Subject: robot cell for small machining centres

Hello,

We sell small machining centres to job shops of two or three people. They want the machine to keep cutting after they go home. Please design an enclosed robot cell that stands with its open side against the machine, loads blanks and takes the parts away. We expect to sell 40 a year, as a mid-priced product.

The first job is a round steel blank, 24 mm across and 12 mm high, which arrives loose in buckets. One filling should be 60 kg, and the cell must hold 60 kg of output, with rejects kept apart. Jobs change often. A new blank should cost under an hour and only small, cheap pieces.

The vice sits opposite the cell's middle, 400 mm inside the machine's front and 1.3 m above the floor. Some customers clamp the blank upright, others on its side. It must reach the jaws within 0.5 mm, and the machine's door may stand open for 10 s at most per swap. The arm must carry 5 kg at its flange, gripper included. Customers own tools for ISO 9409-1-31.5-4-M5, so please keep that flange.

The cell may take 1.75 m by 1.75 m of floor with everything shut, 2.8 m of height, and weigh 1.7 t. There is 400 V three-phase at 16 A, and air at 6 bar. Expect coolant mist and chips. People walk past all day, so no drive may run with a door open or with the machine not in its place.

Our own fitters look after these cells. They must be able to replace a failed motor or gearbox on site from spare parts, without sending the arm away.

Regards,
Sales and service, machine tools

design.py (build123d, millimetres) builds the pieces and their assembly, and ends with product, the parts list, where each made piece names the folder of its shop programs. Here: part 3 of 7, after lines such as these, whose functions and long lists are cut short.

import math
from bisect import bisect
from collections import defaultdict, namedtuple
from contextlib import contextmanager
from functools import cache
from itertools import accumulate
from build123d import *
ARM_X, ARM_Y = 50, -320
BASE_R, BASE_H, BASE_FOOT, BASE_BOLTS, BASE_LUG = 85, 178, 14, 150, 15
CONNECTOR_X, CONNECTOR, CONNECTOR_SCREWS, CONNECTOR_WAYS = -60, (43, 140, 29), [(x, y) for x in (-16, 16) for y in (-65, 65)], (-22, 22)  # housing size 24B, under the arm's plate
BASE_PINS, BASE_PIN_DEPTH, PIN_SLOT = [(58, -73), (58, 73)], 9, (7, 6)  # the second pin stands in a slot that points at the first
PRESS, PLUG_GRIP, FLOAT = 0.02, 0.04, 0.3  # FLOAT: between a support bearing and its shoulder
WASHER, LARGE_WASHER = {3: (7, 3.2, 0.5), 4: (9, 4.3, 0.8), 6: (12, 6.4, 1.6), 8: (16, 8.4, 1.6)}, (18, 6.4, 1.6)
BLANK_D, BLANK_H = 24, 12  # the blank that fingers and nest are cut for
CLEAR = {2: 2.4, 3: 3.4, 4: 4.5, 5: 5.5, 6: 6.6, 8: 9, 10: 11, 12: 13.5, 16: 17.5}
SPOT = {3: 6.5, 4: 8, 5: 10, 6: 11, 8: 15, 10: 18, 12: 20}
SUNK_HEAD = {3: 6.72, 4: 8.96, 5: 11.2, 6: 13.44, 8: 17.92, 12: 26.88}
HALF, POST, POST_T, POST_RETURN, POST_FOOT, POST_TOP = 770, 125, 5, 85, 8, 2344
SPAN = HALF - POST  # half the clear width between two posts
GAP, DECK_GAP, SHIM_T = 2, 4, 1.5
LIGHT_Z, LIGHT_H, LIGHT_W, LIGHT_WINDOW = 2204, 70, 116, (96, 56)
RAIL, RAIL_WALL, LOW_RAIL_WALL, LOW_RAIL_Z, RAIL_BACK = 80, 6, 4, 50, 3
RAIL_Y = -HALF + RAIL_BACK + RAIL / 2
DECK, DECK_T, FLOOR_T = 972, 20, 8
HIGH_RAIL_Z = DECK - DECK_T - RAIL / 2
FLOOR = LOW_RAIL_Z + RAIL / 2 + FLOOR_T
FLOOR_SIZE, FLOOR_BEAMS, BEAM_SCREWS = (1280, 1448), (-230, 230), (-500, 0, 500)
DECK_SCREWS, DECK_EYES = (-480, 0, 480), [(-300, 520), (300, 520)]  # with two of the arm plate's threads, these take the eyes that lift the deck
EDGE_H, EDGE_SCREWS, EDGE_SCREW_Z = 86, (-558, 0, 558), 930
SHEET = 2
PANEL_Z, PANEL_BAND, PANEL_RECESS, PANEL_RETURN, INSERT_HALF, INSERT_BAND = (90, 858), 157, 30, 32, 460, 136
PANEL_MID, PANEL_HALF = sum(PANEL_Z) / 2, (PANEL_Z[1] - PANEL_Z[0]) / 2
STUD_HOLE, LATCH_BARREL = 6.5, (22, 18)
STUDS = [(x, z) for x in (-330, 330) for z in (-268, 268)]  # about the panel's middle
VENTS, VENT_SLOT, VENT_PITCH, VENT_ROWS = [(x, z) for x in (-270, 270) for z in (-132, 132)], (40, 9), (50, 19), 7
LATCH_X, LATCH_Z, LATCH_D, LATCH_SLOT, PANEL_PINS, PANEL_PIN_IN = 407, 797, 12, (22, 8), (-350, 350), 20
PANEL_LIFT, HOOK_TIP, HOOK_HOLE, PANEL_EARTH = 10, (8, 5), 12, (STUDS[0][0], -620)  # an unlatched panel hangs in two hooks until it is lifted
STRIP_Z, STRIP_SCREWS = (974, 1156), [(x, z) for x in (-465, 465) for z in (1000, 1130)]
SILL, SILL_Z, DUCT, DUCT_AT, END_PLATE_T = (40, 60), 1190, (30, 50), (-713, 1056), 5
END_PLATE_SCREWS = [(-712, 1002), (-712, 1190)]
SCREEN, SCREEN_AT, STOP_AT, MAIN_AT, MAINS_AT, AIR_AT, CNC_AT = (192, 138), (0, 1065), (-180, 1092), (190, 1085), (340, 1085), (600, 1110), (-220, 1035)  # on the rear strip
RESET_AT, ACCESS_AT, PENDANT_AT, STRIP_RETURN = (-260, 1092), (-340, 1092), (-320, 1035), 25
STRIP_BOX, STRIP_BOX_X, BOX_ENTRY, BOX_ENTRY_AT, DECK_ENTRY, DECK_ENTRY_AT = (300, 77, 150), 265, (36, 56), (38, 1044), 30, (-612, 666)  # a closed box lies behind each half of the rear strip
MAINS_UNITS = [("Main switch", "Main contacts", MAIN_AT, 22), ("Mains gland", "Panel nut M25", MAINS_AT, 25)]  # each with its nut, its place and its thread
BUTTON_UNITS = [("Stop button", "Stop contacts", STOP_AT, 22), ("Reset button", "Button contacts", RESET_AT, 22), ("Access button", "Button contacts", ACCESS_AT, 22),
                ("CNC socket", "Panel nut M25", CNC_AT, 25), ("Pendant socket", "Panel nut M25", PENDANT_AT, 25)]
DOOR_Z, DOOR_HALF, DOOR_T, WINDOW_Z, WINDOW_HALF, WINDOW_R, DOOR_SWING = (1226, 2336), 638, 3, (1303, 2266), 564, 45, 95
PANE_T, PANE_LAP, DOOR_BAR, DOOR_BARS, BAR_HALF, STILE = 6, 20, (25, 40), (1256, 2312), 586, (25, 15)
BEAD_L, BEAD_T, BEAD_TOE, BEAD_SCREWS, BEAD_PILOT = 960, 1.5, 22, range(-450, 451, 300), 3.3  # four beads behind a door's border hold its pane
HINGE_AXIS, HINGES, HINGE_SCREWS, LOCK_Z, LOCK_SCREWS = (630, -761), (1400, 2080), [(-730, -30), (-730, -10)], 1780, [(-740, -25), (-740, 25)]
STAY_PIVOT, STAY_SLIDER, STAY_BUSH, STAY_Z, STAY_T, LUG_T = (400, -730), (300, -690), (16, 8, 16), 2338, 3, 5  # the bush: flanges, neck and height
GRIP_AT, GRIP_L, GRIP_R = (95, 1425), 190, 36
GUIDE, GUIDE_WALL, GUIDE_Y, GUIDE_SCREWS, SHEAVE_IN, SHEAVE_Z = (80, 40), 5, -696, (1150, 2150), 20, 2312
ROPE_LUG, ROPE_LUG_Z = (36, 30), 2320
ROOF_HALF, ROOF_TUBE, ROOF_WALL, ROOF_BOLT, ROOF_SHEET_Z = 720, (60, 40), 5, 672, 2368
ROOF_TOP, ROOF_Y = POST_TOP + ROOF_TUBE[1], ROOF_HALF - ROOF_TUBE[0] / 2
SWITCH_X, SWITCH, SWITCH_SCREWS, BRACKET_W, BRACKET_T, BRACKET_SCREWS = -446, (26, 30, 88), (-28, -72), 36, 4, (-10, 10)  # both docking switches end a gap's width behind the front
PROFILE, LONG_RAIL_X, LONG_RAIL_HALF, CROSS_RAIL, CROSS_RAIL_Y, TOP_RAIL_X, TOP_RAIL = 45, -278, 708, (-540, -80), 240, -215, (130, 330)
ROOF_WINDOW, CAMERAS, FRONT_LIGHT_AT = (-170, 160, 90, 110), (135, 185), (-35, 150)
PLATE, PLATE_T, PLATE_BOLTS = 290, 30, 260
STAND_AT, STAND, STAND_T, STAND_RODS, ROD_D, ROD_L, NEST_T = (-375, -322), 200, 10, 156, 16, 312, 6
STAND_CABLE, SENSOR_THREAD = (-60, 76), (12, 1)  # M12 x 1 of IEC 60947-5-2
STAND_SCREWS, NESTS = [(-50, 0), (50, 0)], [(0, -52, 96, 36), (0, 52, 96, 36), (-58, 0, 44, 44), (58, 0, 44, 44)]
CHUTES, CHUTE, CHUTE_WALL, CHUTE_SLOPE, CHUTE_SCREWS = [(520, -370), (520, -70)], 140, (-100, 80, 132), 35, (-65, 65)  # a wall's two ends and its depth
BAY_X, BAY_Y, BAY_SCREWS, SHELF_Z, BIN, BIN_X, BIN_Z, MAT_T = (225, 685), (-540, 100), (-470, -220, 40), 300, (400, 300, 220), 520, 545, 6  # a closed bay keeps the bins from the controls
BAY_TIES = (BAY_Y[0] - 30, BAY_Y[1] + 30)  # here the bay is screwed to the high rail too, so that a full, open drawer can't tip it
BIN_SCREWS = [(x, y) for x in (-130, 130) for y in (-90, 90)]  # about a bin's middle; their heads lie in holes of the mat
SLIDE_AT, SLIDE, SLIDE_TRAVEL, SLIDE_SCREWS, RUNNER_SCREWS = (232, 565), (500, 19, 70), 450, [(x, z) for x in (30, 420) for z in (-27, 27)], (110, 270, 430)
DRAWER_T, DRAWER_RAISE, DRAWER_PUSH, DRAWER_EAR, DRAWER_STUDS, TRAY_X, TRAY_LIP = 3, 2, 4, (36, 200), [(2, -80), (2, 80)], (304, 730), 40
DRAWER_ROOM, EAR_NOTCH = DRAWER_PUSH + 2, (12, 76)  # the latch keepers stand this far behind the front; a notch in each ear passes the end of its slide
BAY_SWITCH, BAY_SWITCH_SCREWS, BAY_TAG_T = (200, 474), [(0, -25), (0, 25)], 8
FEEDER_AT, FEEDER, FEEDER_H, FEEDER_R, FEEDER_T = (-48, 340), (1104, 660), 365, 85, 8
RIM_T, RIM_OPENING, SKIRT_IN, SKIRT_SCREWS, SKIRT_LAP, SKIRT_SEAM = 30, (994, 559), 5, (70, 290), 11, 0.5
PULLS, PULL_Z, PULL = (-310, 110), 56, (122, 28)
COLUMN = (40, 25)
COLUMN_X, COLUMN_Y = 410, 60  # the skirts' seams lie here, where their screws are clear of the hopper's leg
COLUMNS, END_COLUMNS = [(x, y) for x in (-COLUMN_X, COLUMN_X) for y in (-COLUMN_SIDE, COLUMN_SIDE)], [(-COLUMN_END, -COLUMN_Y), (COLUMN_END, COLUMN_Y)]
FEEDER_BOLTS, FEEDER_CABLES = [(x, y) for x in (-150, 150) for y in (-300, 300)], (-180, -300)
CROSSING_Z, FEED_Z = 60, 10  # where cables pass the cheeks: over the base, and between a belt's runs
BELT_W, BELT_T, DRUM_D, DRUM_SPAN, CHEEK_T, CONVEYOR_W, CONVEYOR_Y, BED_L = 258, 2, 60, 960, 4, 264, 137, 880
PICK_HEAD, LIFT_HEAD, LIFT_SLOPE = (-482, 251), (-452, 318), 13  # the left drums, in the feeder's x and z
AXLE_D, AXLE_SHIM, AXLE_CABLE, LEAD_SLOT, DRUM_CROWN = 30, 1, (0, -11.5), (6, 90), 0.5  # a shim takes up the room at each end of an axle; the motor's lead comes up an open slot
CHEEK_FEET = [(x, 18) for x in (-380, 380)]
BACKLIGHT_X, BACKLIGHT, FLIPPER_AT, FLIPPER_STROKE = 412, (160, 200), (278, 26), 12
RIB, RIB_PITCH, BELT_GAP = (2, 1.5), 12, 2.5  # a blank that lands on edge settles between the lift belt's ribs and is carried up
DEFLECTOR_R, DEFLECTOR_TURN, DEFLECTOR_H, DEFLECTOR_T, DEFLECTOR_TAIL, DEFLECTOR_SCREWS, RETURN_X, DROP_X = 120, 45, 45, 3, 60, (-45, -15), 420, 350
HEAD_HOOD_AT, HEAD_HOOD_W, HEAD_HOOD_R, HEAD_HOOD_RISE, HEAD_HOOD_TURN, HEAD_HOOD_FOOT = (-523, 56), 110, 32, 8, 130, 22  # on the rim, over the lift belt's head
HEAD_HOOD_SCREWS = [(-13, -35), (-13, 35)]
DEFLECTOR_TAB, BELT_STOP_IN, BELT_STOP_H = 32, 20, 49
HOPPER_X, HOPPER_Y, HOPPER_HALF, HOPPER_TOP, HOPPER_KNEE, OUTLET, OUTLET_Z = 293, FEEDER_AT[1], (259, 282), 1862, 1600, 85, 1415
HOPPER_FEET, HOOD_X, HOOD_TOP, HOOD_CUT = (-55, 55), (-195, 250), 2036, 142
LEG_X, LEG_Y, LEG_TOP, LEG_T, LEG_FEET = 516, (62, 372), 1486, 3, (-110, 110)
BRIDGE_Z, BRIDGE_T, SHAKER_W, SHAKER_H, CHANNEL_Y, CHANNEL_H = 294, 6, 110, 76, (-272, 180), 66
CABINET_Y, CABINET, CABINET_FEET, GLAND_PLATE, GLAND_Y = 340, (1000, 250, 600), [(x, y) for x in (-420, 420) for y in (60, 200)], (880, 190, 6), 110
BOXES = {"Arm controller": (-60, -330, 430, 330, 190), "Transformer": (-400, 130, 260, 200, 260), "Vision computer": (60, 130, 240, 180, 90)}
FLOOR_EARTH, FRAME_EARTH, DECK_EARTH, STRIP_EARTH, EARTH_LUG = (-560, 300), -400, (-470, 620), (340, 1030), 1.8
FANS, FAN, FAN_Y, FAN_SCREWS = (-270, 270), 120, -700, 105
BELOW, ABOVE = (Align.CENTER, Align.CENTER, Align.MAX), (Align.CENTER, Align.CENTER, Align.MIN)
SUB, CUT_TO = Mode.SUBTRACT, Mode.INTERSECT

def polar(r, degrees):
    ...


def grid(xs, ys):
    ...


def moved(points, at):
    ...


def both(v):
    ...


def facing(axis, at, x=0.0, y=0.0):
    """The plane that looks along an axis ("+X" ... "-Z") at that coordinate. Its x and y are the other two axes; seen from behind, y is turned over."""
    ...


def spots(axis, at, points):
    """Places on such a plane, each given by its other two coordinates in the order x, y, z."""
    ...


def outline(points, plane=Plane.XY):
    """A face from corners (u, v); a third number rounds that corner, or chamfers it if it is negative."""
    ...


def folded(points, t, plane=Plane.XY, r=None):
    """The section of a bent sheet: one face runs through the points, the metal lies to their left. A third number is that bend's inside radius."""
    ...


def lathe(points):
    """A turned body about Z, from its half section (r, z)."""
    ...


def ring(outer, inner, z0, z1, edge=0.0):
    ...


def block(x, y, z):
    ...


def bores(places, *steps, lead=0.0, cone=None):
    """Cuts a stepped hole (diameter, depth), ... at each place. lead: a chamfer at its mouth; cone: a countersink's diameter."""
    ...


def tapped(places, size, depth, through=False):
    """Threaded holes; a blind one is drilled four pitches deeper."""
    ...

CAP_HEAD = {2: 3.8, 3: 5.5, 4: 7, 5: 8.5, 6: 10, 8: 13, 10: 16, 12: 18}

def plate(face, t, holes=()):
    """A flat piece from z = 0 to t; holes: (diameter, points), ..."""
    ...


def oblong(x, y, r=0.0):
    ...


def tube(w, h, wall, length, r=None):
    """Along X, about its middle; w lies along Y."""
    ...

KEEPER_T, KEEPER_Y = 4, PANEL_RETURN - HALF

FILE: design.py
def make_latch_keeper():
    with BuildPart() as part:
        with BuildSketch():
            add(outline([(-20, -24, 5), (20, -24, 5), (20, HIGH_RAIL_Z - RAIL / 2 - LATCH_Z), (-20, HIGH_RAIL_Z - RAIL / 2 - LATCH_Z)]))
            SlotOverall(LATCH_SLOT[0] + 2, LATCH_SLOT[1] + 1, mode=SUB)
            Circle(LATCH_D / 2 + 1, mode=SUB)
        extrude(amount=KEEPER_T)
    return part.part


def make_panel_hook():
    """. x runs inward from the panel's face; its tip stands up through the panel's top flange."""
    (w, over), rail, top = HOOK_TIP, HIGH_RAIL_Z - RAIL / 2, PANEL_Z[1]
    near, far, back = PANEL_PIN_IN - w / 2, PANEL_PIN_IN + w / 2, PANEL_RETURN + 4
    with BuildPart() as part:
        add(plate(outline([(near, top - 22, 4), (back + 30, top - 22, 10), (back + 30, rail), (back, rail), (back, top - 8, 2), (far, top - 8, 2), (far, top + over, 3), (near, top + over, 3)]), KEEPER_T))
    return part.part


def deck_screws():
    return [tuple(Vector(x, RAIL_Y).rotate(Axis.Z, turn))[:2] for turn in range(0, 360, 90) for x in DECK_SCREWS]


def make_deck():
    edge, notch = HALF - RAIL_BACK, SPAN - DECK_GAP
    corners = [(*tuple(Vector(x, y).rotate(Axis.Z, turn))[:2], r) for turn in range(0, 360, 90) for x, y, r in ((notch, -edge, 2), (notch, -notch, 4), (edge, -notch, 2))]
    with BuildPart() as part:
        add(plate(outline(corners), DECK_T, [(30, moved([FEEDER_CABLES], FEEDER_AT)), (20, moved([STAND_CABLE], STAND_AT)), (DECK_ENTRY, [DECK_ENTRY_AT])]))
        extrude([Pos(*at) * oblong(both(CHUTE / 2), both(CHUTE / 2), 10) for at in CHUTES], DECK_T, mode=SUB)
        extrude(Pos(ARM_X - CONNECTOR_X, ARM_Y) * oblong(both(CONNECTOR[0] / 2 + 6), both(CONNECTOR[1] / 2 + 6), 6), DECK_T, mode=SUB)
        bores(spots("+Z", DECK_T, deck_screws()), (CLEAR[6], DECK_T), cone=SUNK_HEAD[6])
        for size, points in ((12, moved(grid(both(PLATE_BOLTS / 2), both(PLATE_BOLTS / 2)), (ARM_X, ARM_Y)) + DECK_EYES), (6, moved(STAND_SCREWS, STAND_AT)),
                             (8, moved(FEEDER_BOLTS, FEEDER_AT) + moved(grid([LEG_X + 25], LEG_FEET), (0, sum(LEG_Y) / 2)))):
            tapped(spots("+Z", DECK_T, points), size, DECK_T, through=True)
        tapped(spots("-Z", 0, [p for at in CHUTES for p in moved(chute_screws(), at)] + [DECK_EARTH]), 5, 10)
    return part.part


def box_screws(name):
    x, y, w, d, h = BOXES[name]
    return grid(both(w / 2 + 10), both(d / 2 - 20))


def floor_earths():
    return [FLOOR_EARTH] + [tuple(Vector(PANEL_EARTH).rotate(Axis.Z, turn))[:2] for turn in (0, 180, 270)]


def make_floor():
    with BuildPart() as part:
        add(plate(oblong(both(FLOOR_SIZE[0] / 2), both(FLOOR_SIZE[1] / 2), 5), FLOOR_T))
        bores(spots("+Z", FLOOR_T, grid(FLOOR_BEAMS, BEAM_SCREWS)), (CLEAR[6], FLOOR_T), cone=SUNK_HEAD[6])
        points = [p for name in BOXES for p in moved(box_screws(name), BOXES[name])] + moved(CABINET_FEET, (0, CABINET_Y)) + grid([x + dx for x in FANS for dx in both(50)], [FAN_Y + 25]) + bay_screws()
        tapped(spots("+Z", FLOOR_T, points), 6, FLOOR_T, through=True)
        tapped(spots("+Z", FLOOR_T, floor_earths()), 5, FLOOR_T, through=True)
    return part.part


def make_edge_strip():
    with BuildPart() as part:
        add(plate(oblong(both(SPAN - GAP), (DECK - EDGE_H, DECK), 1.5), RAIL_BACK, [(CLEAR[6], grid(EDGE_SCREWS, [EDGE_SCREW_Z]))]))
    return part.part


# ---------------------------------------------------------------- the base panels: y = 0 is their face, z = 0 their middle
def make_panel_end():
    knee = PANEL_HALF - PANEL_BAND
    upper = [(PANEL_RETURN, PANEL_HALF), (0, PANEL_HALF), (0, knee), (PANEL_RECESS, knee - PANEL_RECESS)]
    with BuildPart() as part:
        extrude(folded(upper + [(y, -z) for y, z in upper[::-1]], SHEET, Plane.YZ), SPAN - GAP - INSERT_HALF)
    return part.part


def panel_band():
    with BuildPart() as part:
        extrude(folded([(PANEL_RETURN, PANEL_HALF), (0, PANEL_HALF), (0, PANEL_HALF - INSERT_BAND)], SHEET, Plane.YZ), INSERT_HALF, both=True)
    return part.part


def make_top_band():
    with BuildPart() as part:
        add(panel_band())
        with BuildSketch(Plane.XZ):
            with Locations(grid(both(LATCH_X), [LATCH_Z - PANEL_MID])):
                SlotOverall(*LATCH_SLOT)
                Circle(LATCH_D / 2 + 0.15)
        extrude(amount=-SHEET, mode=SUB)
        bores(spots("+Z", PANEL_HALF, grid(PANEL_PINS, [PANEL_PIN_IN])), (HOOK_HOLE, SHEET))
    return part.part


def make_drawer_band():
    """The top band of the drawer's front."""
    with BuildPart() as part:
        add(panel_band())
        bores(spots("-Y", 0, grid(both(LATCH_X), [LATCH_Z - PANEL_MID - DRAWER_RAISE])), (LATCH_BARREL[0] + 0.5, SHEET))
    return part.part


def make_bottom_band():
    with BuildPart() as part:
        add(panel_band())
        bores(spots("+Z", PANEL_HALF, grid(PANEL_PINS, [PANEL_PIN_IN])), (CAP_HEAD[4] + 1, SHEET))
    return part.part


def vent_slots():
    rows = [(VENT_PITCH[1] * (row - VENT_ROWS // 2), 4 - row % 2) for row in range(VENT_ROWS)]
    return [(x + VENT_PITCH[0] * (k - (count - 1) / 2), z + dz) for x, z in VENTS for dz, count in rows for k in range(count)]


def make_vent_insert():
    knee = PANEL_HALF - INSERT_BAND
    upper = [(SHEET, knee + 36), (SHEET, knee), (PANEL_RECESS, knee - 42)]
    with BuildPart() as part:
        extrude(folded(upper + [(y, -z) for y, z in upper[::-1]], SHEET, Plane.YZ), INSERT_HALF - 0.5, both=True)
        with BuildSketch(Plane.XZ):
            with Locations(vent_slots()):
                SlotOverall(*VENT_SLOT)
            with Locations(STUDS):
                Circle(STUD_HOLE / 2)
        extrude(amount=-PANEL_RECESS - SHEET, mode=SUB)
    return part.part


def make_weld_stud():
    """Its foot is melted into the sheet."""
    return lathe([(0, -0.03), (2.5, -0.03), (2.5, 12, -0.4), (0, 12)])


def make_latch():
    """A quarter-turn stud; locked, its bar stands across the slots."""
    grip = PANEL_RETURN + KEEPER_T
    with BuildPart() as part:
        add(lathe([(0, -grip), (LATCH_D / 2, -grip), (LATCH_D / 2, 0), (13, 0), (13, 4, -1.5), (0, 4)]))
        add(block(both(3), both(9.5), (-grip - 4, -grip)))
        add(block(both(3), both(3), (1, 4)), mode=SUB)
    return part.part


def make_latch_barrel():
    """It holds the drawer's latch captive."""
    (d, length), bore = LATCH_BARREL, LATCH_D / 2 + 0.03
    return lathe([(bore, -length), (d / 2, -length, -0.8), (d / 2, 0), (13, 0), (13, 4, -1.5), (bore, 4), (bore, -3.97), (bore + 2, -3.97), (bore + 2, -8.03), (bore, -8.03)])


def make_latch_stud():
    """Its bar lies along the keeper's slot, and the drawer is free; a quarter turn locks it."""
    grip, r = PANEL_RETURN + DRAWER_ROOM + KEEPER_T + 0.3, LATCH_D / 2
    with BuildPart() as part:
        add(lathe([(0, -grip), (r, -grip), (r, -8), (r + 2, -8), (r + 2, -4), (r, -4), (r, 4), (0, 4)]))
        add(block(both(9.5), both(3), (-grip - 4, -grip)))
        add(block(both(3), both(3), (1, 4)), mode=SUB)
    return part.part


# ---------------------------------------------------------------- the guards
def make_end_plate():
    """Its wide holes take up what the welding draws"""
    with BuildPart() as part:
        add(plate(oblong((SHEET - HALF, -690), (DECK + GAP, SILL_Z + SILL[1] / 2), 2), END_PLATE_T, [(CLEAR[6], END_PLATE_SCREWS)]))
    return part.part


SILL_END = SPAN - SHIM_T - END_PLATE_T


def make_sill_shim():
    """As many go behind an end plate as the welded frame leaves room for"""
    with BuildPart() as part:
        with BuildSketch():
            add(oblong((-730, -690), (DECK + GAP, SILL_Z + SILL[1] / 2), 2))
            with Locations(moved(END_PLATE_SCREWS, (-15, 0))):
                SlotCenterToCenter(30, CLEAR[6], mode=SUB)
        extrude(amount=SHIM_T)
    return part.part


def make_sill():
    with BuildPart() as part:
        add(tube(*SILL, 2, 2 * SILL_END))
    return part.part


def make_side_rail():
    with BuildPart() as part:
        add(tube(*DUCT, 2, 2 * SILL_END))
    return part.part


def make_strip_tab():
    with BuildPart() as part:
        add(plate(oblong(both(20), (STRIP_Z[0] + 6, SILL_Z - SILL[1] / 2)), END_PLATE_T))
        tapped(spots("+Z", END_PLATE_T, [(0, z) for _, z in STRIP_SCREWS[:2]]), 5, END_PLATE_T, through=True)
    return part.part


def make_side_strip():
    with BuildPart() as part:
        add(plate(oblong(both(SPAN - GAP), STRIP_Z, 1.5), SHEET, [(CLEAR[5], STRIP_SCREWS)]))
    return part.part


def make_control_strip():
    """. The 22.5 holes are those of IEC 60947-5-1. Its edges are folded back, except at the end plates and the tabs."""
    (low, high), back, half = STRIP_Z, SHEET - STRIP_RETURN, SPAN - GAP
    notches = [((x - 22, x + 22), high - 2 * SHEET - 0.5, high) for x, _ in STRIP_SCREWS[::2]]
    notches += [(ends, *z) for ends in ((-half, GAP - SILL_END), (SILL_END - GAP, half)) for z in ((low, low + 2 * SHEET + 0.5), (high - 2 * SHEET - 0.5, high))]
    with BuildPart() as part:
        extrude(folded([(high, back), (high, SHEET), (low, SHEET), (low, back)], SHEET, Plane.YZ), half, both=True)
        add([block(x, y, (back, SHEET)) for x, *y in notches], mode=SUB)
        for d, points in ((CLEAR[5], STRIP_SCREWS), (16.5, [AIR_AT]), *((d + 0.5, [at]) for *_, at, d in MAINS_UNITS + BUTTON_UNITS)):
            bores(spots("+Z", SHEET, points), (d, SHEET))
        extrude(Pos(*SCREEN_AT) * oblong(both(SCREEN[0] / 2), both(SCREEN[1] / 2), 1), SHEET, mode=SUB)
    return part.part


def make_door_frame():
    with BuildPart() as part:
        add(plate(oblong(both(DOOR_HALF), DOOR_Z, 2) - oblong(both(WINDOW_HALF), WINDOW_Z, WINDOW_R), DOOR_T))
    return part.part


def make_door_bar():
    with BuildPart() as part:
        add(tube(*DOOR_BAR, 1.5, 2 * BAR_HALF))
        bores(spots("+Y", DOOR_BAR[0] / 2, grid(BEAD_SCREWS, [(DOOR_BAR[1] - STILE[1]) / 2])), (BEAD_PILOT, 2))
    return part.part


def make_door_stile():
    """Behind the door's border"""
    with BuildPart() as part:
        add(tube(*STILE, 1.5, DOOR_BARS[1] - DOOR_BARS[0] + DOOR_BAR[1]))
        bores(spots("+Y", STILE[0] / 2, grid(BEAD_SCREWS, [0])), (BEAD_PILOT, 2))
    return part.part


def make_glazing_bead():
    """. Its foot lies on a bar or stile at y = 0, and its toe on the pane."""
    pane = PANE_T - STILE[0]
    with BuildPart() as part:
        extrude(folded([(pane, BEAD_TOE), (pane, 0), (0, 0), (0, -STILE[1])], BEAD_T, Plane.YZ), BEAD_L / 2, both=True)
        bores(spots("+Y", BEAD_T, grid(BEAD_SCREWS, [-STILE[1] / 2])), (CLEAR[4], BEAD_T))
    return part.part


def make_pane():
    with BuildPart() as part:
        add(plate(oblong(both(WINDOW_HALF + PANE_LAP), (WINDOW_Z[0] - PANE_LAP, WINDOW_Z[1] + PANE_LAP), 10), PANE_T))
    return part.part


def make_grip_pane():
    with BuildPart() as part:
        add(make_pane())
        extrude(Pos(*GRIP_AT) * oblong(both(GRIP_L / 2 - 6), both(GRIP_R - 6), 8), PANE_T, mode=SUB)
    return part.part


GRIP_DEPTH = 2 * GRIP_R - 8


def make_grip():
    """A recessed pull behind the left pane."""
    depth, lip = GRIP_DEPTH, GRIP_R + 24
    with BuildPart() as part:
        extrude(folded([(0, lip), (0, GRIP_R), (depth, GRIP_R, GRIP_R - 8), (depth, -GRIP_R, GRIP_R - 8), (0, -GRIP_R), (0, -lip)], 1.5, Plane.YZ, 2), GRIP_L / 2, both=True)
    return part.part


def make_grip_end():
    """Clear, so that the pull looks open; it keeps a hand out of the cell"""
    depth, half = GRIP_DEPTH - 0.05, GRIP_R - 0.05
    with BuildPart() as part:
        add(plate(outline([(0, -half), (depth, -half, half - 8), (depth, half, half - 8), (0, half)]), PANE_T))
    return part.part


def make_hinge_leaf():
    """. The half on the door; the origin is on the axis."""
    with BuildPart() as part:
        add(block((-28, 0), (DOOR_T - HALF - HINGE_AXIS[1], 0), (0, 40)))
        Cylinder(5.5, 40, align=ABOVE)
        Cylinder(3.03, 36, align=ABOVE, mode=SUB)
        add(ring(8.06, 0, 29.95, 34.05), mode=SUB)
    return part.part


def make_hinge_body():
    """. The half on the post."""
    reach = SPAN - HINGE_AXIS[0]
    with BuildPart() as part:
        extrude(outline([(-4, 0), (4, 0), (4, 14), (reach, 14), (reach, 42), (reach - 6, 42), (reach - 6, 23), (-4, 23)], Plane.XY.offset(-40)), 40)
        add(lathe([(0, -40), (5.5, -40), (5.5, 0), (3, 0), (3, 30), (4, 30), (4, 34), (0, 34)]))
        bores(spots("-X", reach - 6, [(y - HINGE_AXIS[1], z) for y, z in HINGE_SCREWS]), (CLEAR[5], 6))
    return part.part


STAY_FOOT = POST_TOP - STAY_BUSH[2]


def stay_length(swing):
    """From the pivot on the door to the slider under the roof."""
    pivot = Vector(HINGE_AXIS) + (Vector(STAY_PIVOT) - Vector(HINGE_AXIS)).rotate(Axis.Z, swing)
    return (pivot - Vector(STAY_SLIDER)).length


def make_stay_arm():
    """. It turns on one bush, and its slot runs on the other, whose friction pads hold the door where it is left. The slot's end stops the door."""
    start, end, neck = stay_length(0) - 3, stay_length(DOOR_SWING), STAY_BUSH[1] + 0.06
    with BuildPart() as part:
        with BuildSketch():
            with Locations((end / 2 + 2, 0)):
                SlotCenterToCenter(end + 4, 24)
            Circle(neck / 2, mode=SUB)
            with Locations(((start + end) / 2, 0)):
                SlotCenterToCenter(end - start, neck, mode=SUB)
        extrude(amount=STAY_T)
    return part.part


def make_stay_bush():
    (outer, neck, height), low, high = (STAY_BUSH[0] / 2, STAY_BUSH[1] / 2, STAY_BUSH[2]), STAY_Z - STAY_FOOT - 0.02, STAY_Z - STAY_FOOT + STAY_T + 0.02
    return lathe([(2.6, 0), (outer, 0), (outer, low), (neck, low), (neck, high), (outer, high), (outer, height), (2.6, height)])


def make_stay_lug():
    """. It stands on the inner face of the door's top bar."""
    back = DOOR_T + DOOR_BAR[0] - HALF - STAY_PIVOT[1]
    with BuildPart() as part:
        add(plate(outline([(-25, back), (25, back), (10, 11, 8), (-10, 11, 8)]), LUG_T))
        tapped([Pos(0, 0, LUG_T)], 5, LUG_T, through=True)
    return part.part

def make_door_switch():
    with BuildPart() as part:
        add(block((0, 24), (-759, -728), both(36)))
        bores(spots("+X", 24, LOCK_SCREWS), (8, 10), (CLEAR[4], 24))
    return part.part


def make_door_target():
    return block((10, 38), (DOOR_T - HALF, -759), both(30))


def make_status_light():
    w, h, skin = LIGHT_WINDOW[0] - 1, LIGHT_WINDOW[1] - 2, 2.5
    with BuildPart() as part:
        extrude(folded([(-LIGHT_W, -skin), (skin, -skin), (skin, LIGHT_W)], skin, Plane.XY.offset(-LIGHT_H / 2), 10), LIGHT_H)
        extrude(outline([(-w + 16, -1), (1, -1, 11), (1, w - 16), (-12, w - 3), (-12, 12), (-w + 3, 12)], Plane.XY.offset(-h / 2)), h)
        for z in both(LIGHT_H / 6):  # the seams between its three rows
            extrude(folded([(-LIGHT_W - 1, -skin - 1), (skin + 1, -skin - 1), (skin + 1, LIGHT_W + 1)], 1.8, Plane.XY.offset(z - 1), 11.7), 2, mode=SUB)
    return part.part


GUIDE_MID, GUIDE_L = (DECK + POST_TOP) / 2, POST_TOP - DECK - 2 * GAP


def front_guide(side):
    """Along X, which becomes the height. The post lies toward side * Y."""
    with BuildPart() as part:
        add(tube(*GUIDE, GUIDE_WALL, GUIDE_L))
        bores(spots("-Y" if side > 0 else "+Y", -side * GUIDE[0] / 2, [(z - GUIDE_MID, 0) for z in GUIDE_SCREWS]), (SPOT[5], GUIDE_WALL + 1), (CLEAR[5], GUIDE[0]))
        tapped(spots("+Z", GUIDE[1] / 2, [(SHEAVE_Z - GUIDE_MID, -side * (GUIDE[0] / 2 - SHEAVE_IN))]), 5, GUIDE_WALL + 1, through=True)
    return part.part


def make_left_guide():
    with BuildPart() as part:
        add(front_guide(1))
    return part.part


def make_right_guide():
    with BuildPart() as part:
        add(front_guide(-1))
    return part.part


def make_sheave():
    """For the rope of a lifting door on the machine's side, which isn't part of the cell. Wheel and stub are drawn as one"""
    return lathe([(2.6, 0), (7, 0), (7, 10), (21, 10), (21, 13), (17, 17, 2), (21, 21), (21, 24), (2.6, 24)])


def make_rope_lug():
    """Beside each sheave; its screw holds the rope's end."""
    with BuildPart() as part:
        add(plate(oblong(both(ROPE_LUG[1] / 2), both(ROPE_LUG[0] / 2), 1), LUG_T))
        tapped([Pos(0, 0, LUG_T)], 5, LUG_T, through=True)
    return part.part


SWITCH_Y = GAP + SWITCH[1] - HALF


def make_switch_bracket():
    """It hangs under the front roof beam, whose underside is z = 0, and carries the switch out to the machine."""
    with BuildPart() as part:
        extrude(folded([(SWITCH_Y, -SWITCH[2] - 8), (SWITCH_Y, 0), (18 - ROOF_Y, 0)][::-1], BRACKET_T, Plane.YZ), BRACKET_W / 2, both=True)
        bores(spots("+Z", 0, grid(BRACKET_SCREWS, [-ROOF_Y])), (CLEAR[5], BRACKET_T))
        tapped(spots("-Y", SWITCH_Y, grid([0], SWITCH_SCREWS)), 4, BRACKET_T, through=True)
    return part.part


def make_access_switch():
    """It reads its tag on the machine, which isn't part of the cell."""
    w, d, h = SWITCH
    with BuildPart() as part:
        add(block(both(w / 2), (SWITCH_Y - d, SWITCH_Y), (-h - 8, -8)))
        bores(spots("-Y", SWITCH_Y - d, grid([0], SWITCH_SCREWS)), (8, d - 14), (CLEAR[4], d))
    return part.part


def make_dock_switch():
    """Its twin on the right post, so that the cell can't stand askew"""
    with BuildPart() as part:
        add(block((-24, 0), (GAP - HALF, -728), both(36)))
        bores(spots("-X", -24, LOCK_SCREWS), (8, 10), (CLEAR[4], 24))
    return part.part


# ---------------------------------------------------------------- roof and cameras
def roof_tube():
    reach = ROOF_TUBE[0] / 2
    with BuildPart() as part:
        add(tube(*ROOF_TUBE, ROOF_WALL, 2 * ROOF_HALF))
        extrude(outline([(-ROOF_HALF - 1, -reach - 1), (ROOF_HALF + 1, -reach - 1), (ROOF_Y - reach - 1, reach + 1), (reach + 1 - ROOF_Y, reach + 1)]), 30, both=True, mode=CUT_TO)
        bores([Pos(ROOF_BOLT, 0, ROOF_TUBE[1] / 2)], (17, ROOF_WALL + 1), (CLEAR[8], ROOF_TUBE[1]))
        tapped(spots("-Z", -ROOF_TUBE[1] / 2, [(STAY_SLIDER[0], STAY_SLIDER[1] + ROOF_Y)]), 5, ROOF_WALL + 1, through=True)
    return part.part


def make_roof_side():
    with BuildPart() as part:
        add(roof_tube())
    return part.part


def make_roof_beam():
    """Front and rear; the camera rail and the access switch are screwed to them."""
    with BuildPart() as part:
        add(roof_tube())
        tapped(spots("+Z", ROOF_TUBE[1] / 2, [(x + dx, 0) for x in both(LONG_RAIL_X) for dx in both(PROFILE / 2)]), 5, ROOF_WALL + 1, through=True)
        tapped(spots("-Z", -ROOF_TUBE[1] / 2, [(SWITCH_X + dx, 0) for dx in BRACKET_SCREWS]), 5, ROOF_WALL + 1, through=True)
    return part.part


def make_roof_sheet():
    edge, (x, y, w, d) = ROOF_HALF - ROOF_TUBE[0], ROOF_WINDOW
    with BuildPart() as part:
        add(plate(oblong(both(edge), both(edge)), 3, [(84, [FRONT_LIGHT_AT]), (CLEAR[4], moved(grid([0], both(72)), FRONT_LIGHT_AT))]))
        extrude(Pos(x, y) * oblong(both(w / 2), both(d / 2), 8), 3, mode=SUB)
    return part.part


def profile_section(cells):
    """45 series, with 10 mm slots and a core hole in each cell."""
    half = PROFILE / 2
    slot = outline([(-5, half + 1), (-5, half - 4), (-10, half - 4), (-10, half - 7), (-5.5, half - SLOT_DEPTH), (5.5, half - SLOT_DEPTH), (10, half - 7), (10, half - 4), (5, half - 4), (5, half + 1)])
    middles = [PROFILE * (k - (cells - 1) / 2) for k in range(cells)]
    with BuildSketch() as sketch:
        RectangleRounded(PROFILE * cells, PROFILE, 2)
        add([Pos(x, 0) * Rot(0, 0, turn) * slot for x in middles for turn in (0, 180)] + [Pos(middles[0], 0) * Rot(0, 0, 90) * slot, Pos(middles[-1], 0) * Rot(0, 0, -90) * slot], mode=SUB)
        with Locations(grid(middles, [0])):
            Circle(4, mode=SUB)
        if cells > 1:
            RectangleRounded(18, PROFILE - 10, 2, mode=SUB)
    return sketch.sketch.face()


CROSS_RAIL_MID, TOP_RAIL_MID = sum(CROSS_RAIL) / 2, sum(TOP_RAIL) / 2
CAMERA_PLATE_SCREWS, GUSSET_SCREW, SLOT_DEPTH = (150, 185), 22, 12
Rail = namedtuple("Rail", "cells length screw screws threads")
RAILS = {"Long rail": Rail(2, 2 * LONG_RAIL_HALF, 5, grid(both(ROOF_Y), both(PROFILE / 2)), grid([CROSS_RAIL_Y, CROSS_RAIL_Y - PROFILE / 2 - GUSSET_SCREW], both(PROFILE / 2))),
         "Cross rail": Rail(1, CROSS_RAIL[1] - CROSS_RAIL[0], 6, [(LONG_RAIL_X - CROSS_RAIL_MID + dx, 0) for dx in both(PROFILE / 2)], [(TOP_RAIL_X - CROSS_RAIL_MID + dx, 0) for dx in (0, PROFILE / 2 + GUSSET_SCREW)]),
         "Top rail": Rail(1, TOP_RAIL[1] - TOP_RAIL[0], 6, [(CROSS_RAIL_Y - TOP_RAIL_MID, 0)], [(y - TOP_RAIL_MID, 0) for y in CAMERA_PLATE_SCREWS])}


def profile_rail(rail):
    """Along X, about its middle. Its screws lie on the floor of the top slot."""
    with BuildPart() as part:
        extrude(Plane.YZ * profile_section(rail.cells), rail.length / 2, both=True)
        bores(spots("+Z", PROFILE / 2, rail.screws), (SPOT[6], 5), (CLEAR[rail.screw], PROFILE))
        tapped(spots("+Z", PROFILE / 2 - SLOT_DEPTH, rail.threads), 6, PROFILE - 2 * SLOT_DEPTH, through=True)
    return part.part


def make_long_rail():
    with BuildPart() as part:
        add(profile_rail(RAILS["Long rail"]))
    return part.part


def make_cross_rail():
    with BuildPart() as part:
        add(profile_rail(RAILS["Cross rail"]))
    return part.part


def make_top_rail():
    with BuildPart() as part:
        add(profile_rail(RAILS["Top rail"]))
    return part.part


def make_end_cap(cells):
    """The barbed ribs on its pegs are left off"""
    with BuildPart() as part:
        add(plate(oblong(both(PROFILE * cells / 2), both(PROFILE / 2), 2), 4))
        with Locations([(PROFILE * (k - (cells - 1) / 2), 0) for k in range(cells)]):
            Cylinder(4 + PLUG_GRIP, 10, align=BELOW)
    return part.part


def make_gusset():
    with BuildPart() as part:
        extrude(outline([(0, 0), (42, 0), (42, 5), (5, 42), (0, 42)], Plane.XZ), 19, both=True)
        add(block((6, 43), both(15), (6, 43)), mode=SUB)
        bores([Pos(GUSSET_SCREW, 0, 6)], (CLEAR[6], 6))
    return part.part


CAMERA_DROP, CAMERA_Y = 130, (110, 210)


def make_camera_plate():
    """It hangs from the top rail; x = 0 is the middle of that rail's width, z = 0 its top, and y is the cell's."""
    reach = PROFILE / 2 + 5
    with BuildPart() as part:
        extrude(folded([(-PROFILE / 2, 0), (reach, 0), (reach, -CAMERA_DROP)], 4, Plane.XZ.offset(-CAMERA_Y[0])), CAMERA_Y[0] - CAMERA_Y[1])
        bores(spots("+Z", 4, grid([0], CAMERA_PLATE_SCREWS)), (CLEAR[6], 4))
        bores(spots("-X", reach, grid(CAMERAS, (-CAMERA_DROP + 14, -CAMERA_DROP + 34))), (CLEAR[3], 4))
    return part.part


def make_camera():
    """With a C-mount lens; x = 0 is its mounting face."""
    with BuildPart() as part:
        add(block((0, 29), both(14.5), (0, 48)))
        add(Pos(14.5, 0) * lathe([(0, 0), (12.7, 0), (12.7, -6), (14.5, -6), (14.5, -40), (12, -40), (12, -37), (0, -37)]))
        tapped(spots("-X", 0, grid([0], (14, 34))), 3, 6)
    return part.part


def make_front_light():
    with BuildPart() as part:
        Box(110, 164, 4, align=ABOVE)
        Box(110, 120, 52, align=ABOVE)
        with Locations([(x, 0, 52) for x in range(-48, 49, 16)]):
            Box(8, 120, 5, align=BELOW, mode=SUB)
        bores(spots("+Z", 4, grid([0], both(72))), (CLEAR[4], 4))
    return part.part


# ---------------------------------------------------------------- on the deck
def make_arm_plate():
    with BuildPart() as part:
        Box(PLATE, PLATE, PLATE_T, align=BELOW)
        bores(spots("+Z", 0, grid(both(PLATE_BOLTS / 2), both(PLATE_BOLTS / 2))), (CLEAR[12], PLATE_T), cone=SUNK_HEAD[12])
        tapped(spots("+Z", 0, grid(both(BASE_BOLTS / 2), both(BASE_BOLTS / 2))), 8, 20)
        tapped(spots("-Z", -PLATE_T, moved(CONNECTOR_SCREWS, (CONNECTOR_X, 0))), 4, 10)
        bores(spots("+Z", 0, BASE_PINS), (6, 12))
        bores(spots("+Z", 0, grid([CONNECTOR_X], CONNECTOR_WAYS)), (30, PLATE_T))
    return part.part


def stand_rods():
    return grid(both(STAND_RODS / 2), both(STAND_RODS / 2))


def make_stand_foot():
    with BuildPart() as part:
        add(plate(oblong(both(STAND / 2), both(STAND / 2), 3), STAND_T, [(10, [STAND_CABLE])]))
        bores(spots("-Z", 0, stand_rods()) + spots("+Z", STAND_T, STAND_SCREWS), (CLEAR[6], STAND_T), cone=SUNK_HEAD[6])
    return part.part


def make_stand_rod():
    with BuildPart() as part:
        Cylinder(ROD_D / 2, ROD_L, align=ABOVE)
        tapped(spots("+Z", ROD_L, [(0, 0)]) + spots("-Z", 0, [(0, 0)]), 6, 14)
    return part.part


def make_stand_top():
    with BuildPart() as part:
        add(plate(oblong(both(STAND / 2), both(STAND / 2), 3), STAND_T))
        bores(spots("+Z", STAND_T, stand_rods()), (CLEAR[6], STAND_T))
        tapped([Pos(0, 0, STAND_T)], SENSOR_THREAD[0], STAND_T, through=True)
    return part.part


def make_nest_plate():
    with BuildPart() as part:
        add(plate(oblong(both(STAND / 2), both(STAND / 2), 3), NEST_T))
        bores([Pos(0, 0, NEST_T)], (BLANK_D + 0.5, NEST_T), cone=BLANK_D + 4.5)  # it centres the blank over the sensor
        extrude([Pos(x, y) * oblong(both(w / 2), both(d / 2), 6) for x, y, w, d in NESTS], NEST_T, mode=SUB)
        bores(spots("+Z", NEST_T, stand_rods()), (CLEAR[6], NEST_T), cone=SUNK_HEAD[6])
    return part.part


def make_part_sensor():
    return lathe([(0, 0), (6, 0), (6, -STAND_T), (8.5, -STAND_T), (8.5, -STAND_T - 4), (6, -STAND_T - 4), (6, -24), (0, -24)])


CHUTE_MID, CHUTE_FLANGE = sum(CHUTE_WALL[:2]) / 2, CHUTE / 2 + 22


def chute_screws():
    return grid([CHUTE_MID + x for x in CHUTE_SCREWS], both(CHUTE_FLANGE))


def make_chute_half():
    """. Two of them hang under the deck, with the slide between them."""
    half, (x0, x1, depth) = CHUTE / 2 + 1, CHUTE_WALL
    with BuildPart() as part:
        extrude(folded([(half + 36, 0), (half, 0), (half, -depth)], SHEET, Plane.YZ), (x1 - x0) / 2, both=True)
        bores(spots("+Z", 0, grid(CHUTE_SCREWS, [CHUTE_FLANGE])), (CLEAR[5], SHEET))
    return part.part


def make_chute_slide():
    """. A part is set down on it and slides into its bin; it runs from the origin toward -X."""
    with BuildPart() as part:
        add(plate(oblong((-(CHUTE_WALL[1] - CHUTE_WALL[0] - 8) / polar(1, CHUTE_SLOPE)[0], 0), both(CHUTE / 2 + 1)), SHEET))
    return part.part


BAY_H = DECK - DECK_T - GAP - FLOOR


def bay_screws():
    return grid([BAY_X[0] + 22], BAY_SCREWS)


def make_bay_back():
    (x, _), (y0, y1) = BAY_X, BAY_Y
    with BuildPart() as part:
        extrude(folded([(x, BAY_H), (x, 0), (x + 40, 0)], SHEET, Plane.XZ.offset(-y0)), y0 - y1)
        bores(spots("+Z", SHEET, bay_screws()), (CLEAR[6], SHEET))
    return part.part


def bay_side(y, side):
    """Its wing closes the opening behind the panel as far as the post."""
    with BuildPart() as part:
        extrude(folded([(BAY_X[0], y), (BAY_X[1], y), (BAY_X[1], side * (SPAN - GAP))][::side], SHEET), BAY_H)
        bores(spots("-Y" if side > 0 else "+Y", y, moved(SLIDE_SCREWS, (SLIDE_AT[0], SLIDE_AT[1] - FLOOR))), (CLEAR[5], SHEET))
        bores(spots("+X", BAY_X[1], [(BAY_TIES[side > 0], HIGH_RAIL_Z - FLOOR)]), (CLEAR[6], SHEET))
    return part.part


def make_bay_front_side():
    with BuildPart() as part:
        add(bay_side(BAY_Y[0], -1))
    return part.part


def make_bay_rear_side():
    at = BAY_SWITCH[0], BAY_SWITCH[1] - FLOOR
    with BuildPart() as part:
        add(bay_side(BAY_Y[1], 1))
        bores(spots("+X", BAY_X[1], moved(BAY_SWITCH_SCREWS, at)), (CLEAR[4], SHEET))
        bores(spots("+X", BAY_X[1], [at]), (16, SHEET))
    return part.part


def make_bay_shim():
    """It fills the room between the bay and the high rail, close to the bay's wall."""
    with BuildPart() as part:
        add(plate(oblong(both(25), (-25, 36), 2), GAP, [(CLEAR[6], [(0, 0)])]))
    return part.part


def make_bay_shelf():
    """. It ties the sides together under the drawer. Its top is z = 0, and both long edges are folded down."""
    x0, x1, (y0, y1) = BAY_X[0] + SHEET, BAY_X[1] - 10, BAY_Y
    with BuildPart() as part:
        extrude(folded([(x1, -30), (x1, 0), (x0, 0), (x0, -30)], SHEET, Plane.XZ.offset(-y0)), y0 - y1)
    return part.part


SLIDE_WALL, SLIDE_END = 12, 4
DRAWER_FRONT = HALF - PANEL_RECESS - SHEET - SLIDE_AT[0]


def carriage(length, play=0.0):
    """Along X from the slide's rear end; y = 0 is the bay's wall."""
    half = [(3 - play, 18 + play), (9 + play, 18 + play), (9 + play, 14 + play), (SLIDE_WALL + 1, 14 + play)]
    with BuildPart() as part:
        extrude(outline(half + [(y, -z) for y, z in half[::-1]], Plane.YZ.offset(SLIDE_END)), length)
    return part.part


def make_slide_rail():
    """The middle member and the balls are left out"""
    length, _, high = SLIDE
    with BuildPart() as part:
        add(block((0, length), (0, SLIDE_WALL), both(high / 2)))
        add(carriage(length - 2 * SLIDE_END, 0.03), mode=SUB)
        tapped(spots("-Y", 0, SLIDE_SCREWS), 5, SLIDE_WALL, through=True)
    return part.part


def make_slide_runner():
    length, thick, high = SLIDE
    with BuildPart() as part:
        add([block((0, length), (SLIDE_WALL + 0.5, thick), both(high / 2 - 9)), Pos(DRAWER_PUSH, 0) * carriage(length - 2 * SLIDE_END - SLIDE_TRAVEL - DRAWER_PUSH)])
        tapped(spots("+Y", thick, grid(RUNNER_SCREWS, [0])), 5, thick - SLIDE_WALL, through=True)
    return part.part


def make_drawer_side():
    """. It lies on a slide's runner, and its ear on two studs of the panel; the other one is the same, turned over."""
    (ear, tall), inner = DRAWER_EAR, SLIDE[1] + DRAWER_T
    upper = [(TRAY_X[0] - SLIDE_AT[0] - 10, SLIDE[2] / 2, 5), (DRAWER_FRONT - 220, SLIDE[2] / 2, 20), (DRAWER_FRONT - 30, tall / 2, 20), (DRAWER_FRONT + 1, tall / 2)]
    with BuildPart() as part:
        extrude(folded([(DRAWER_FRONT, inner - ear), (DRAWER_FRONT, inner), (0, inner)], DRAWER_T), tall / 2, both=True)
        extrude(outline(upper + [(x, -z, *r) for x, z, *r in upper[::-1]], Plane.XZ), ear, both=True, mode=CUT_TO)
        with BuildSketch(facing("+Y", inner, DRAWER_FRONT)):
            RectangleRounded(2 * EAR_NOTCH[0], EAR_NOTCH[1], DRAWER_T)
        extrude(amount=-ear, mode=SUB)
        bores(spots("+X", DRAWER_FRONT, DRAWER_STUDS), (STUD_HOLE, DRAWER_T))
        bores(spots("+Y", inner, grid(RUNNER_SCREWS, [0])), (CLEAR[5], DRAWER_T))
    return part.part


def make_drawer_tray():
    """. The bins stand on z = 0, between its two lips."""
    (x0, x1), half = TRAY_X, (BAY_Y[1] - BAY_Y[0]) / 2 - SLIDE[1] - DRAWER_T
    with BuildPart() as part:
        extrude(folded([(x0, TRAY_LIP), (x0, -DRAWER_T), (x1, -DRAWER_T), (x1, TRAY_LIP)], DRAWER_T, Plane.XZ), half, both=True)
        bores(spots("+Z", 0, [p for _, y in CHUTES for p in moved(BIN_SCREWS, (BIN_X, y - sum(BAY_Y) / 2))]), (CLEAR[6], DRAWER_T))
    return part.part


def make_bay_switch():
    """Its plug stands back through the wall."""
    with BuildPart() as part:
        Box(25, 72, 38, align=ABOVE)
        Cylinder(6, 14, align=BELOW)
        tapped(spots("-Z", 0, BAY_SWITCH_SCREWS), 4, 10)
    return part.part


def make_bin_mat():
    with BuildPart() as part:
        extrude(oblong(both(BIN[0] / 2 - 18), both(BIN[1] / 2 - 18), 12), MAT_T)
        bores(spots("+Z", MAT_T, BIN_SCREWS), (LARGE_WASHER[0] + 2, MAT_T))
    return part.part


def make_bin():
    w, d, h = BIN
    with BuildPart() as part:
        extrude(oblong(both(w / 2 - 12), both(d / 2 - 12), 15), h, taper=-2)
        extrude(Pos(0, 0, 3) * oblong(both(w / 2 - 15), both(d / 2 - 15), 12), h, taper=-2, mode=SUB)
        bores(spots("+Z", 3, BIN_SCREWS), (CLEAR[6], 3))
    return part.part


# ---------------------------------------------------------------- the feeder: z = 0 is the deck
def make_feeder_base():
    inset = SKIRT_IN + SHEET + 0.5
    under = COLUMNS + END_COLUMNS + [(x, y) for x, _ in CHEEK_FEET for y in cheek_feet()]
    with BuildPart() as part:
        add(plate(oblong(both(FEEDER[0] / 2 - inset), both(FEEDER[1] / 2 - inset), FEEDER_R - inset), FEEDER_T, [(CLEAR[8], FEEDER_BOLTS), (30, [FEEDER_CABLES])]))
        bores(spots("-Z", 0, under), (CLEAR[6], FEEDER_T), cone=SUNK_HEAD[6])
    return part.part


def cheek_feet():
    return [lane * CONVEYOR_Y + side * (CONVEYOR_W / 2 - CHEEK_FEET[0][1]) for lane in (-1, 1) for side in (-1, 1)]


COLUMN_L, RIM_SUNK = FEEDER_H - RIM_T - FEEDER_T, 8


def make_column():
    with BuildPart() as part:
        Box(*COLUMN, COLUMN_L, align=ABOVE)
        tapped(spots("+Z", COLUMN_L, [(0, 0)]) + spots("-Z", 0, [(0, 0)]), 6, 16)
        tapped(spots("-Y", -COLUMN[1] / 2, grid(both(SKIRT_LAP), [z - FEEDER_T for z in SKIRT_SCREWS])), 4, 10)
    return part.part


SKIRT_X, SKIRT_Y = (half / 2 - SKIRT_IN for half in FEEDER)


def skirt(side):
    """From the seam on the front round the left (-1) or the right (1) corner to the seam on that end; the rear ones are the same, turned round."""
    x, y = side * SKIRT_X, side * COLUMN_Y
    with BuildPart() as part:
        extrude(folded([(COLUMN_X + side * SKIRT_SEAM, -SKIRT_Y), (x, -SKIRT_Y), (x, y - SKIRT_SEAM)][::side], SHEET, Plane.XY.offset(1), FEEDER_R - SKIRT_IN - SHEET), FEEDER_H - RIM_T - 1.5)
        bores(spots("+X" if side > 0 else "-X", x, grid([y - SKIRT_LAP], SKIRT_SCREWS)) + spots("-Y", -SKIRT_Y, grid([COLUMN_X + side * SKIRT_LAP], SKIRT_SCREWS)), (5, SHEET))
    return part.part


def make_skirt():
    with BuildPart() as part:
        add(skirt(-1))
        with BuildSketch(Plane.XZ.offset(SKIRT_Y)):
            with Locations(grid(PULLS, [PULL_Z])):
                RectangleRounded(*PULL, 4)
        extrude(amount=-SHEET, mode=SUB)
    return part.part


def make_skirt_corner():
    """The front one slides out from behind the hopper's leg, and bares the pick belt's tensioner."""
    with BuildPart() as part:
        add(skirt(1))
    return part.part


def make_pull():
    """A recessed handle whose claws snap behind the skirt."""
    w, h = PULL[0] / 2 - 0.2, PULL[1] / 2 - 0.2
    with BuildPart() as part:
        add([plate(oblong(both(w + 3), both(h + 3), 6), 1.5), Pos(0, 0, -16) * plate(oblong(both(w), both(h), 4), 16)])
        add([block(both(20), (y - 0.8, y + 0.8), (-SHEET - 3, -SHEET)) for y in both(h)])
        extrude(Pos(0, 0, 1.5) * oblong(both(w - 2), both(h - 2), 3), -15.5, mode=SUB)
    return part.part


def hopper_feet():
    return [(HOPPER_X - FEEDER_AT[0] + dx, y) for dx in HOPPER_FEET for y in both(HOPPER_HALF[1] + 20)]


def make_rim():
    with BuildPart() as part:
        extrude(oblong(both(FEEDER[0] / 2), both(FEEDER[1] / 2), FEEDER_R), RIM_T)
        fillet(part.edges().group_by(Axis.Z)[-1], 8)
        extrude(oblong(both(RIM_OPENING[0] / 2), both(RIM_OPENING[1] / 2), 12), RIM_T, mode=SUB)
        bores(spots("+Z", RIM_T, COLUMNS + END_COLUMNS), (LARGE_WASHER[0] + 1, RIM_SUNK + LARGE_WASHER[2]), (CLEAR[6], RIM_T))
        tapped(spots("+Z", RIM_T, hopper_feet()), 6, 18)
        tapped(spots("+Z", RIM_T, moved(HEAD_HOOD_SCREWS, HEAD_HOOD_AT)), 4, 14)
    return part.part


def make_head_hood():
    """It arches over the gap between the rim and the lift belt's head."""
    reach = HEAD_HOOD_R * math.tan(math.radians(HEAD_HOOD_TURN / 2))
    corner, (dx, dz) = HEAD_HOOD_RISE + reach, polar(reach + 8, 90 - HEAD_HOOD_TURN)
    with BuildPart() as part:
        extrude(folded([(-HEAD_HOOD_FOOT, 0), (0, 0), (0, corner, HEAD_HOOD_R), (dx, corner + dz)], SHEET, Plane.XZ), HEAD_HOOD_W / 2, both=True)
        bores(spots("+Z", SHEET, HEAD_HOOD_SCREWS), (CLEAR[4], SHEET))
    return part.part


PICK, LIFT = Pos(PICK_HEAD[0], -CONVEYOR_Y, PICK_HEAD[1]), Pos(LIFT_HEAD[0], CONVEYOR_Y, LIFT_HEAD[1]) * Rot(0, LIFT_SLOPE, 0)
BELT_TOP = DRUM_D / 2 + BELT_T


def along(conveyor, points):
    """A conveyor's (x, z) as the feeder's."""
    return [(q.X, q.Z, *p[2:]) for p in points for q in [(conveyor * Pos(p[0], 0, p[1])).position]]


def cheek(conveyor, side, top, threads, cables=(), lead=False):
    """One side of a conveyor, with its foot turned in; top: its upper edge from right to left. The left drum drives, the right one is set in a slot."""
    face, foot = side * CONVEYOR_W / 2, 34
    section = [(face, 400), (face, FEEDER_T + CHEEK_T), (face - side * foot, FEEDER_T + CHEEK_T)]
    (head,), (tail,) = along(conveyor, [(0, 0)]), along(conveyor, [(DRUM_SPAN, 0)])
    edge = [(-420, 0), (420, 0), (420, 40), *along(conveyor, [(DRUM_SPAN + 24, -34, 20), *top, (-36, -36, 30)]), (-420, head[1] - 90, 30)]
    axis = "+Y" if side > 0 else "-Y"
    with BuildPart() as part:
        extrude(folded(section[::1 if side > 0 else -1], CHEEK_T, Plane.YZ), 600, both=True)
        extrude(outline(edge, Plane.XZ), 200, both=True, mode=CUT_TO)
        with BuildSketch(Plane.XZ):
            with Locations(head):
                Circle(CLEAR[8] / 2)
            with Locations(tail):
                SlotCenterToCenter(12, CLEAR[8], rotation=-LIFT_SLOPE * (conveyor is LIFT))
            with Locations((FEEDER_CABLES[0], CROSSING_Z)):
                Circle(15)
            for at in along(conveyor, cables):
                with Locations(at):
                    Circle(5)
            if lead:
                SlotArc(Edge.make_line(*along(conveyor, [AXLE_CABLE, (AXLE_CABLE[0], -LEAD_SLOT[1])])), LEAD_SLOT[0])
        extrude(amount=200, both=True, mode=SUB)
        bores(spots("-Z", FEEDER_T, [(x, face - side * y) for x, y in CHEEK_FEET]), (CLEAR[6], CHEEK_T))
        tapped(spots(axis, face + side * CHEEK_T, along(conveyor, threads)), 4, CHEEK_T, through=True)
    return part.part


DEFLECTOR_Z = BELT_TOP + BELT_GAP + DEFLECTOR_H / 2
BRIDGE_X = HOPPER_X - FEEDER_AT[0] - PICK_HEAD[0]
BRIDGE_TOP = BRIDGE_Z - PICK_HEAD[1]
DEFLECTOR_REACH = CONVEYOR_W - DEFLECTOR_T - 0.1
DEFLECTOR_CORNER = (DEFLECTOR_R + DEFLECTOR_T) * math.tan(math.radians(DEFLECTOR_TURN / 2))
DEFLECTOR_TIP = DEFLECTOR_CORNER + DEFLECTOR_REACH / math.tan(math.radians(DEFLECTOR_TURN))
TAB_SCREW = DEFLECTOR_TIP + DEFLECTOR_TAB - 12
EXIT_Z = DRUM_D / 2 - CHEEK_T + 1  # where blanks leave a belt, the cheek lies low enough for them to tip over it


def make_pick_front_cheek():
    top = [(DRUM_SPAN + 24, BRIDGE_TOP, 20), (RETURN_X + 60, BRIDGE_TOP), (RETURN_X + 30, 76, 8), (RETURN_X - 70, 76, 8), (RETURN_X - 100, 50), (-36, 50, 30)]
    with BuildPart() as part:
        add(cheek(PICK, -1, top, [(RETURN_X + dx, DEFLECTOR_Z) for dx in DEFLECTOR_SCREWS], grid((FLIPPER_AT[0], BACKLIGHT_X), [FEED_Z]), lead=True))
    return part.part


def make_pick_rear_cheek():
    ear = RETURN_X + round(DEFLECTOR_TIP)
    top = [(DRUM_SPAN + 24, BRIDGE_TOP, 20), (ear + DEFLECTOR_TAB + 2, BRIDGE_TOP), (ear + DEFLECTOR_TAB + 2, 76, 6), (ear, 76, 6), (ear, EXIT_Z), (ear - 120, EXIT_Z), (ear - 145, 50), (-36, 50, 30)]
    with BuildPart() as part:
        add(cheek(PICK, 1, top, [(RETURN_X + TAB_SCREW, DEFLECTOR_Z)]))
    return part.part


def make_lift_front_cheek():
    ear = DROP_X - round(DEFLECTOR_TIP)
    top = [(DRUM_SPAN + 24, 52, 20), (ear + 145, 52), (ear + 120, EXIT_Z), (ear, EXIT_Z), (ear, 76, 6), (ear - DEFLECTOR_TAB - 2, 76, 8), (-36, DRUM_D / 2, 20)]
    with BuildPart() as part:
        add(cheek(LIFT, -1, top, [(DROP_X - TAB_SCREW, DEFLECTOR_Z)]))
    return part.part


def make_lift_rear_cheek():
    top = [(DRUM_SPAN + 24, 82, 10), (-24, 82, 30), (-24, 10)]
    with BuildPart() as part:
        add(cheek(LIFT, 1, top, [(DROP_X - dx, DEFLECTOR_Z) for dx in DEFLECTOR_SCREWS], lead=True))
    return part.part


def make_lift_bed():
    with BuildPart() as part:
        add(plate(oblong((DRUM_SPAN / 2 - BED_L / 2, DRUM_SPAN / 2 + BED_L / 2), both(CONVEYOR_W / 2)), CHEEK_T))
    return part.part
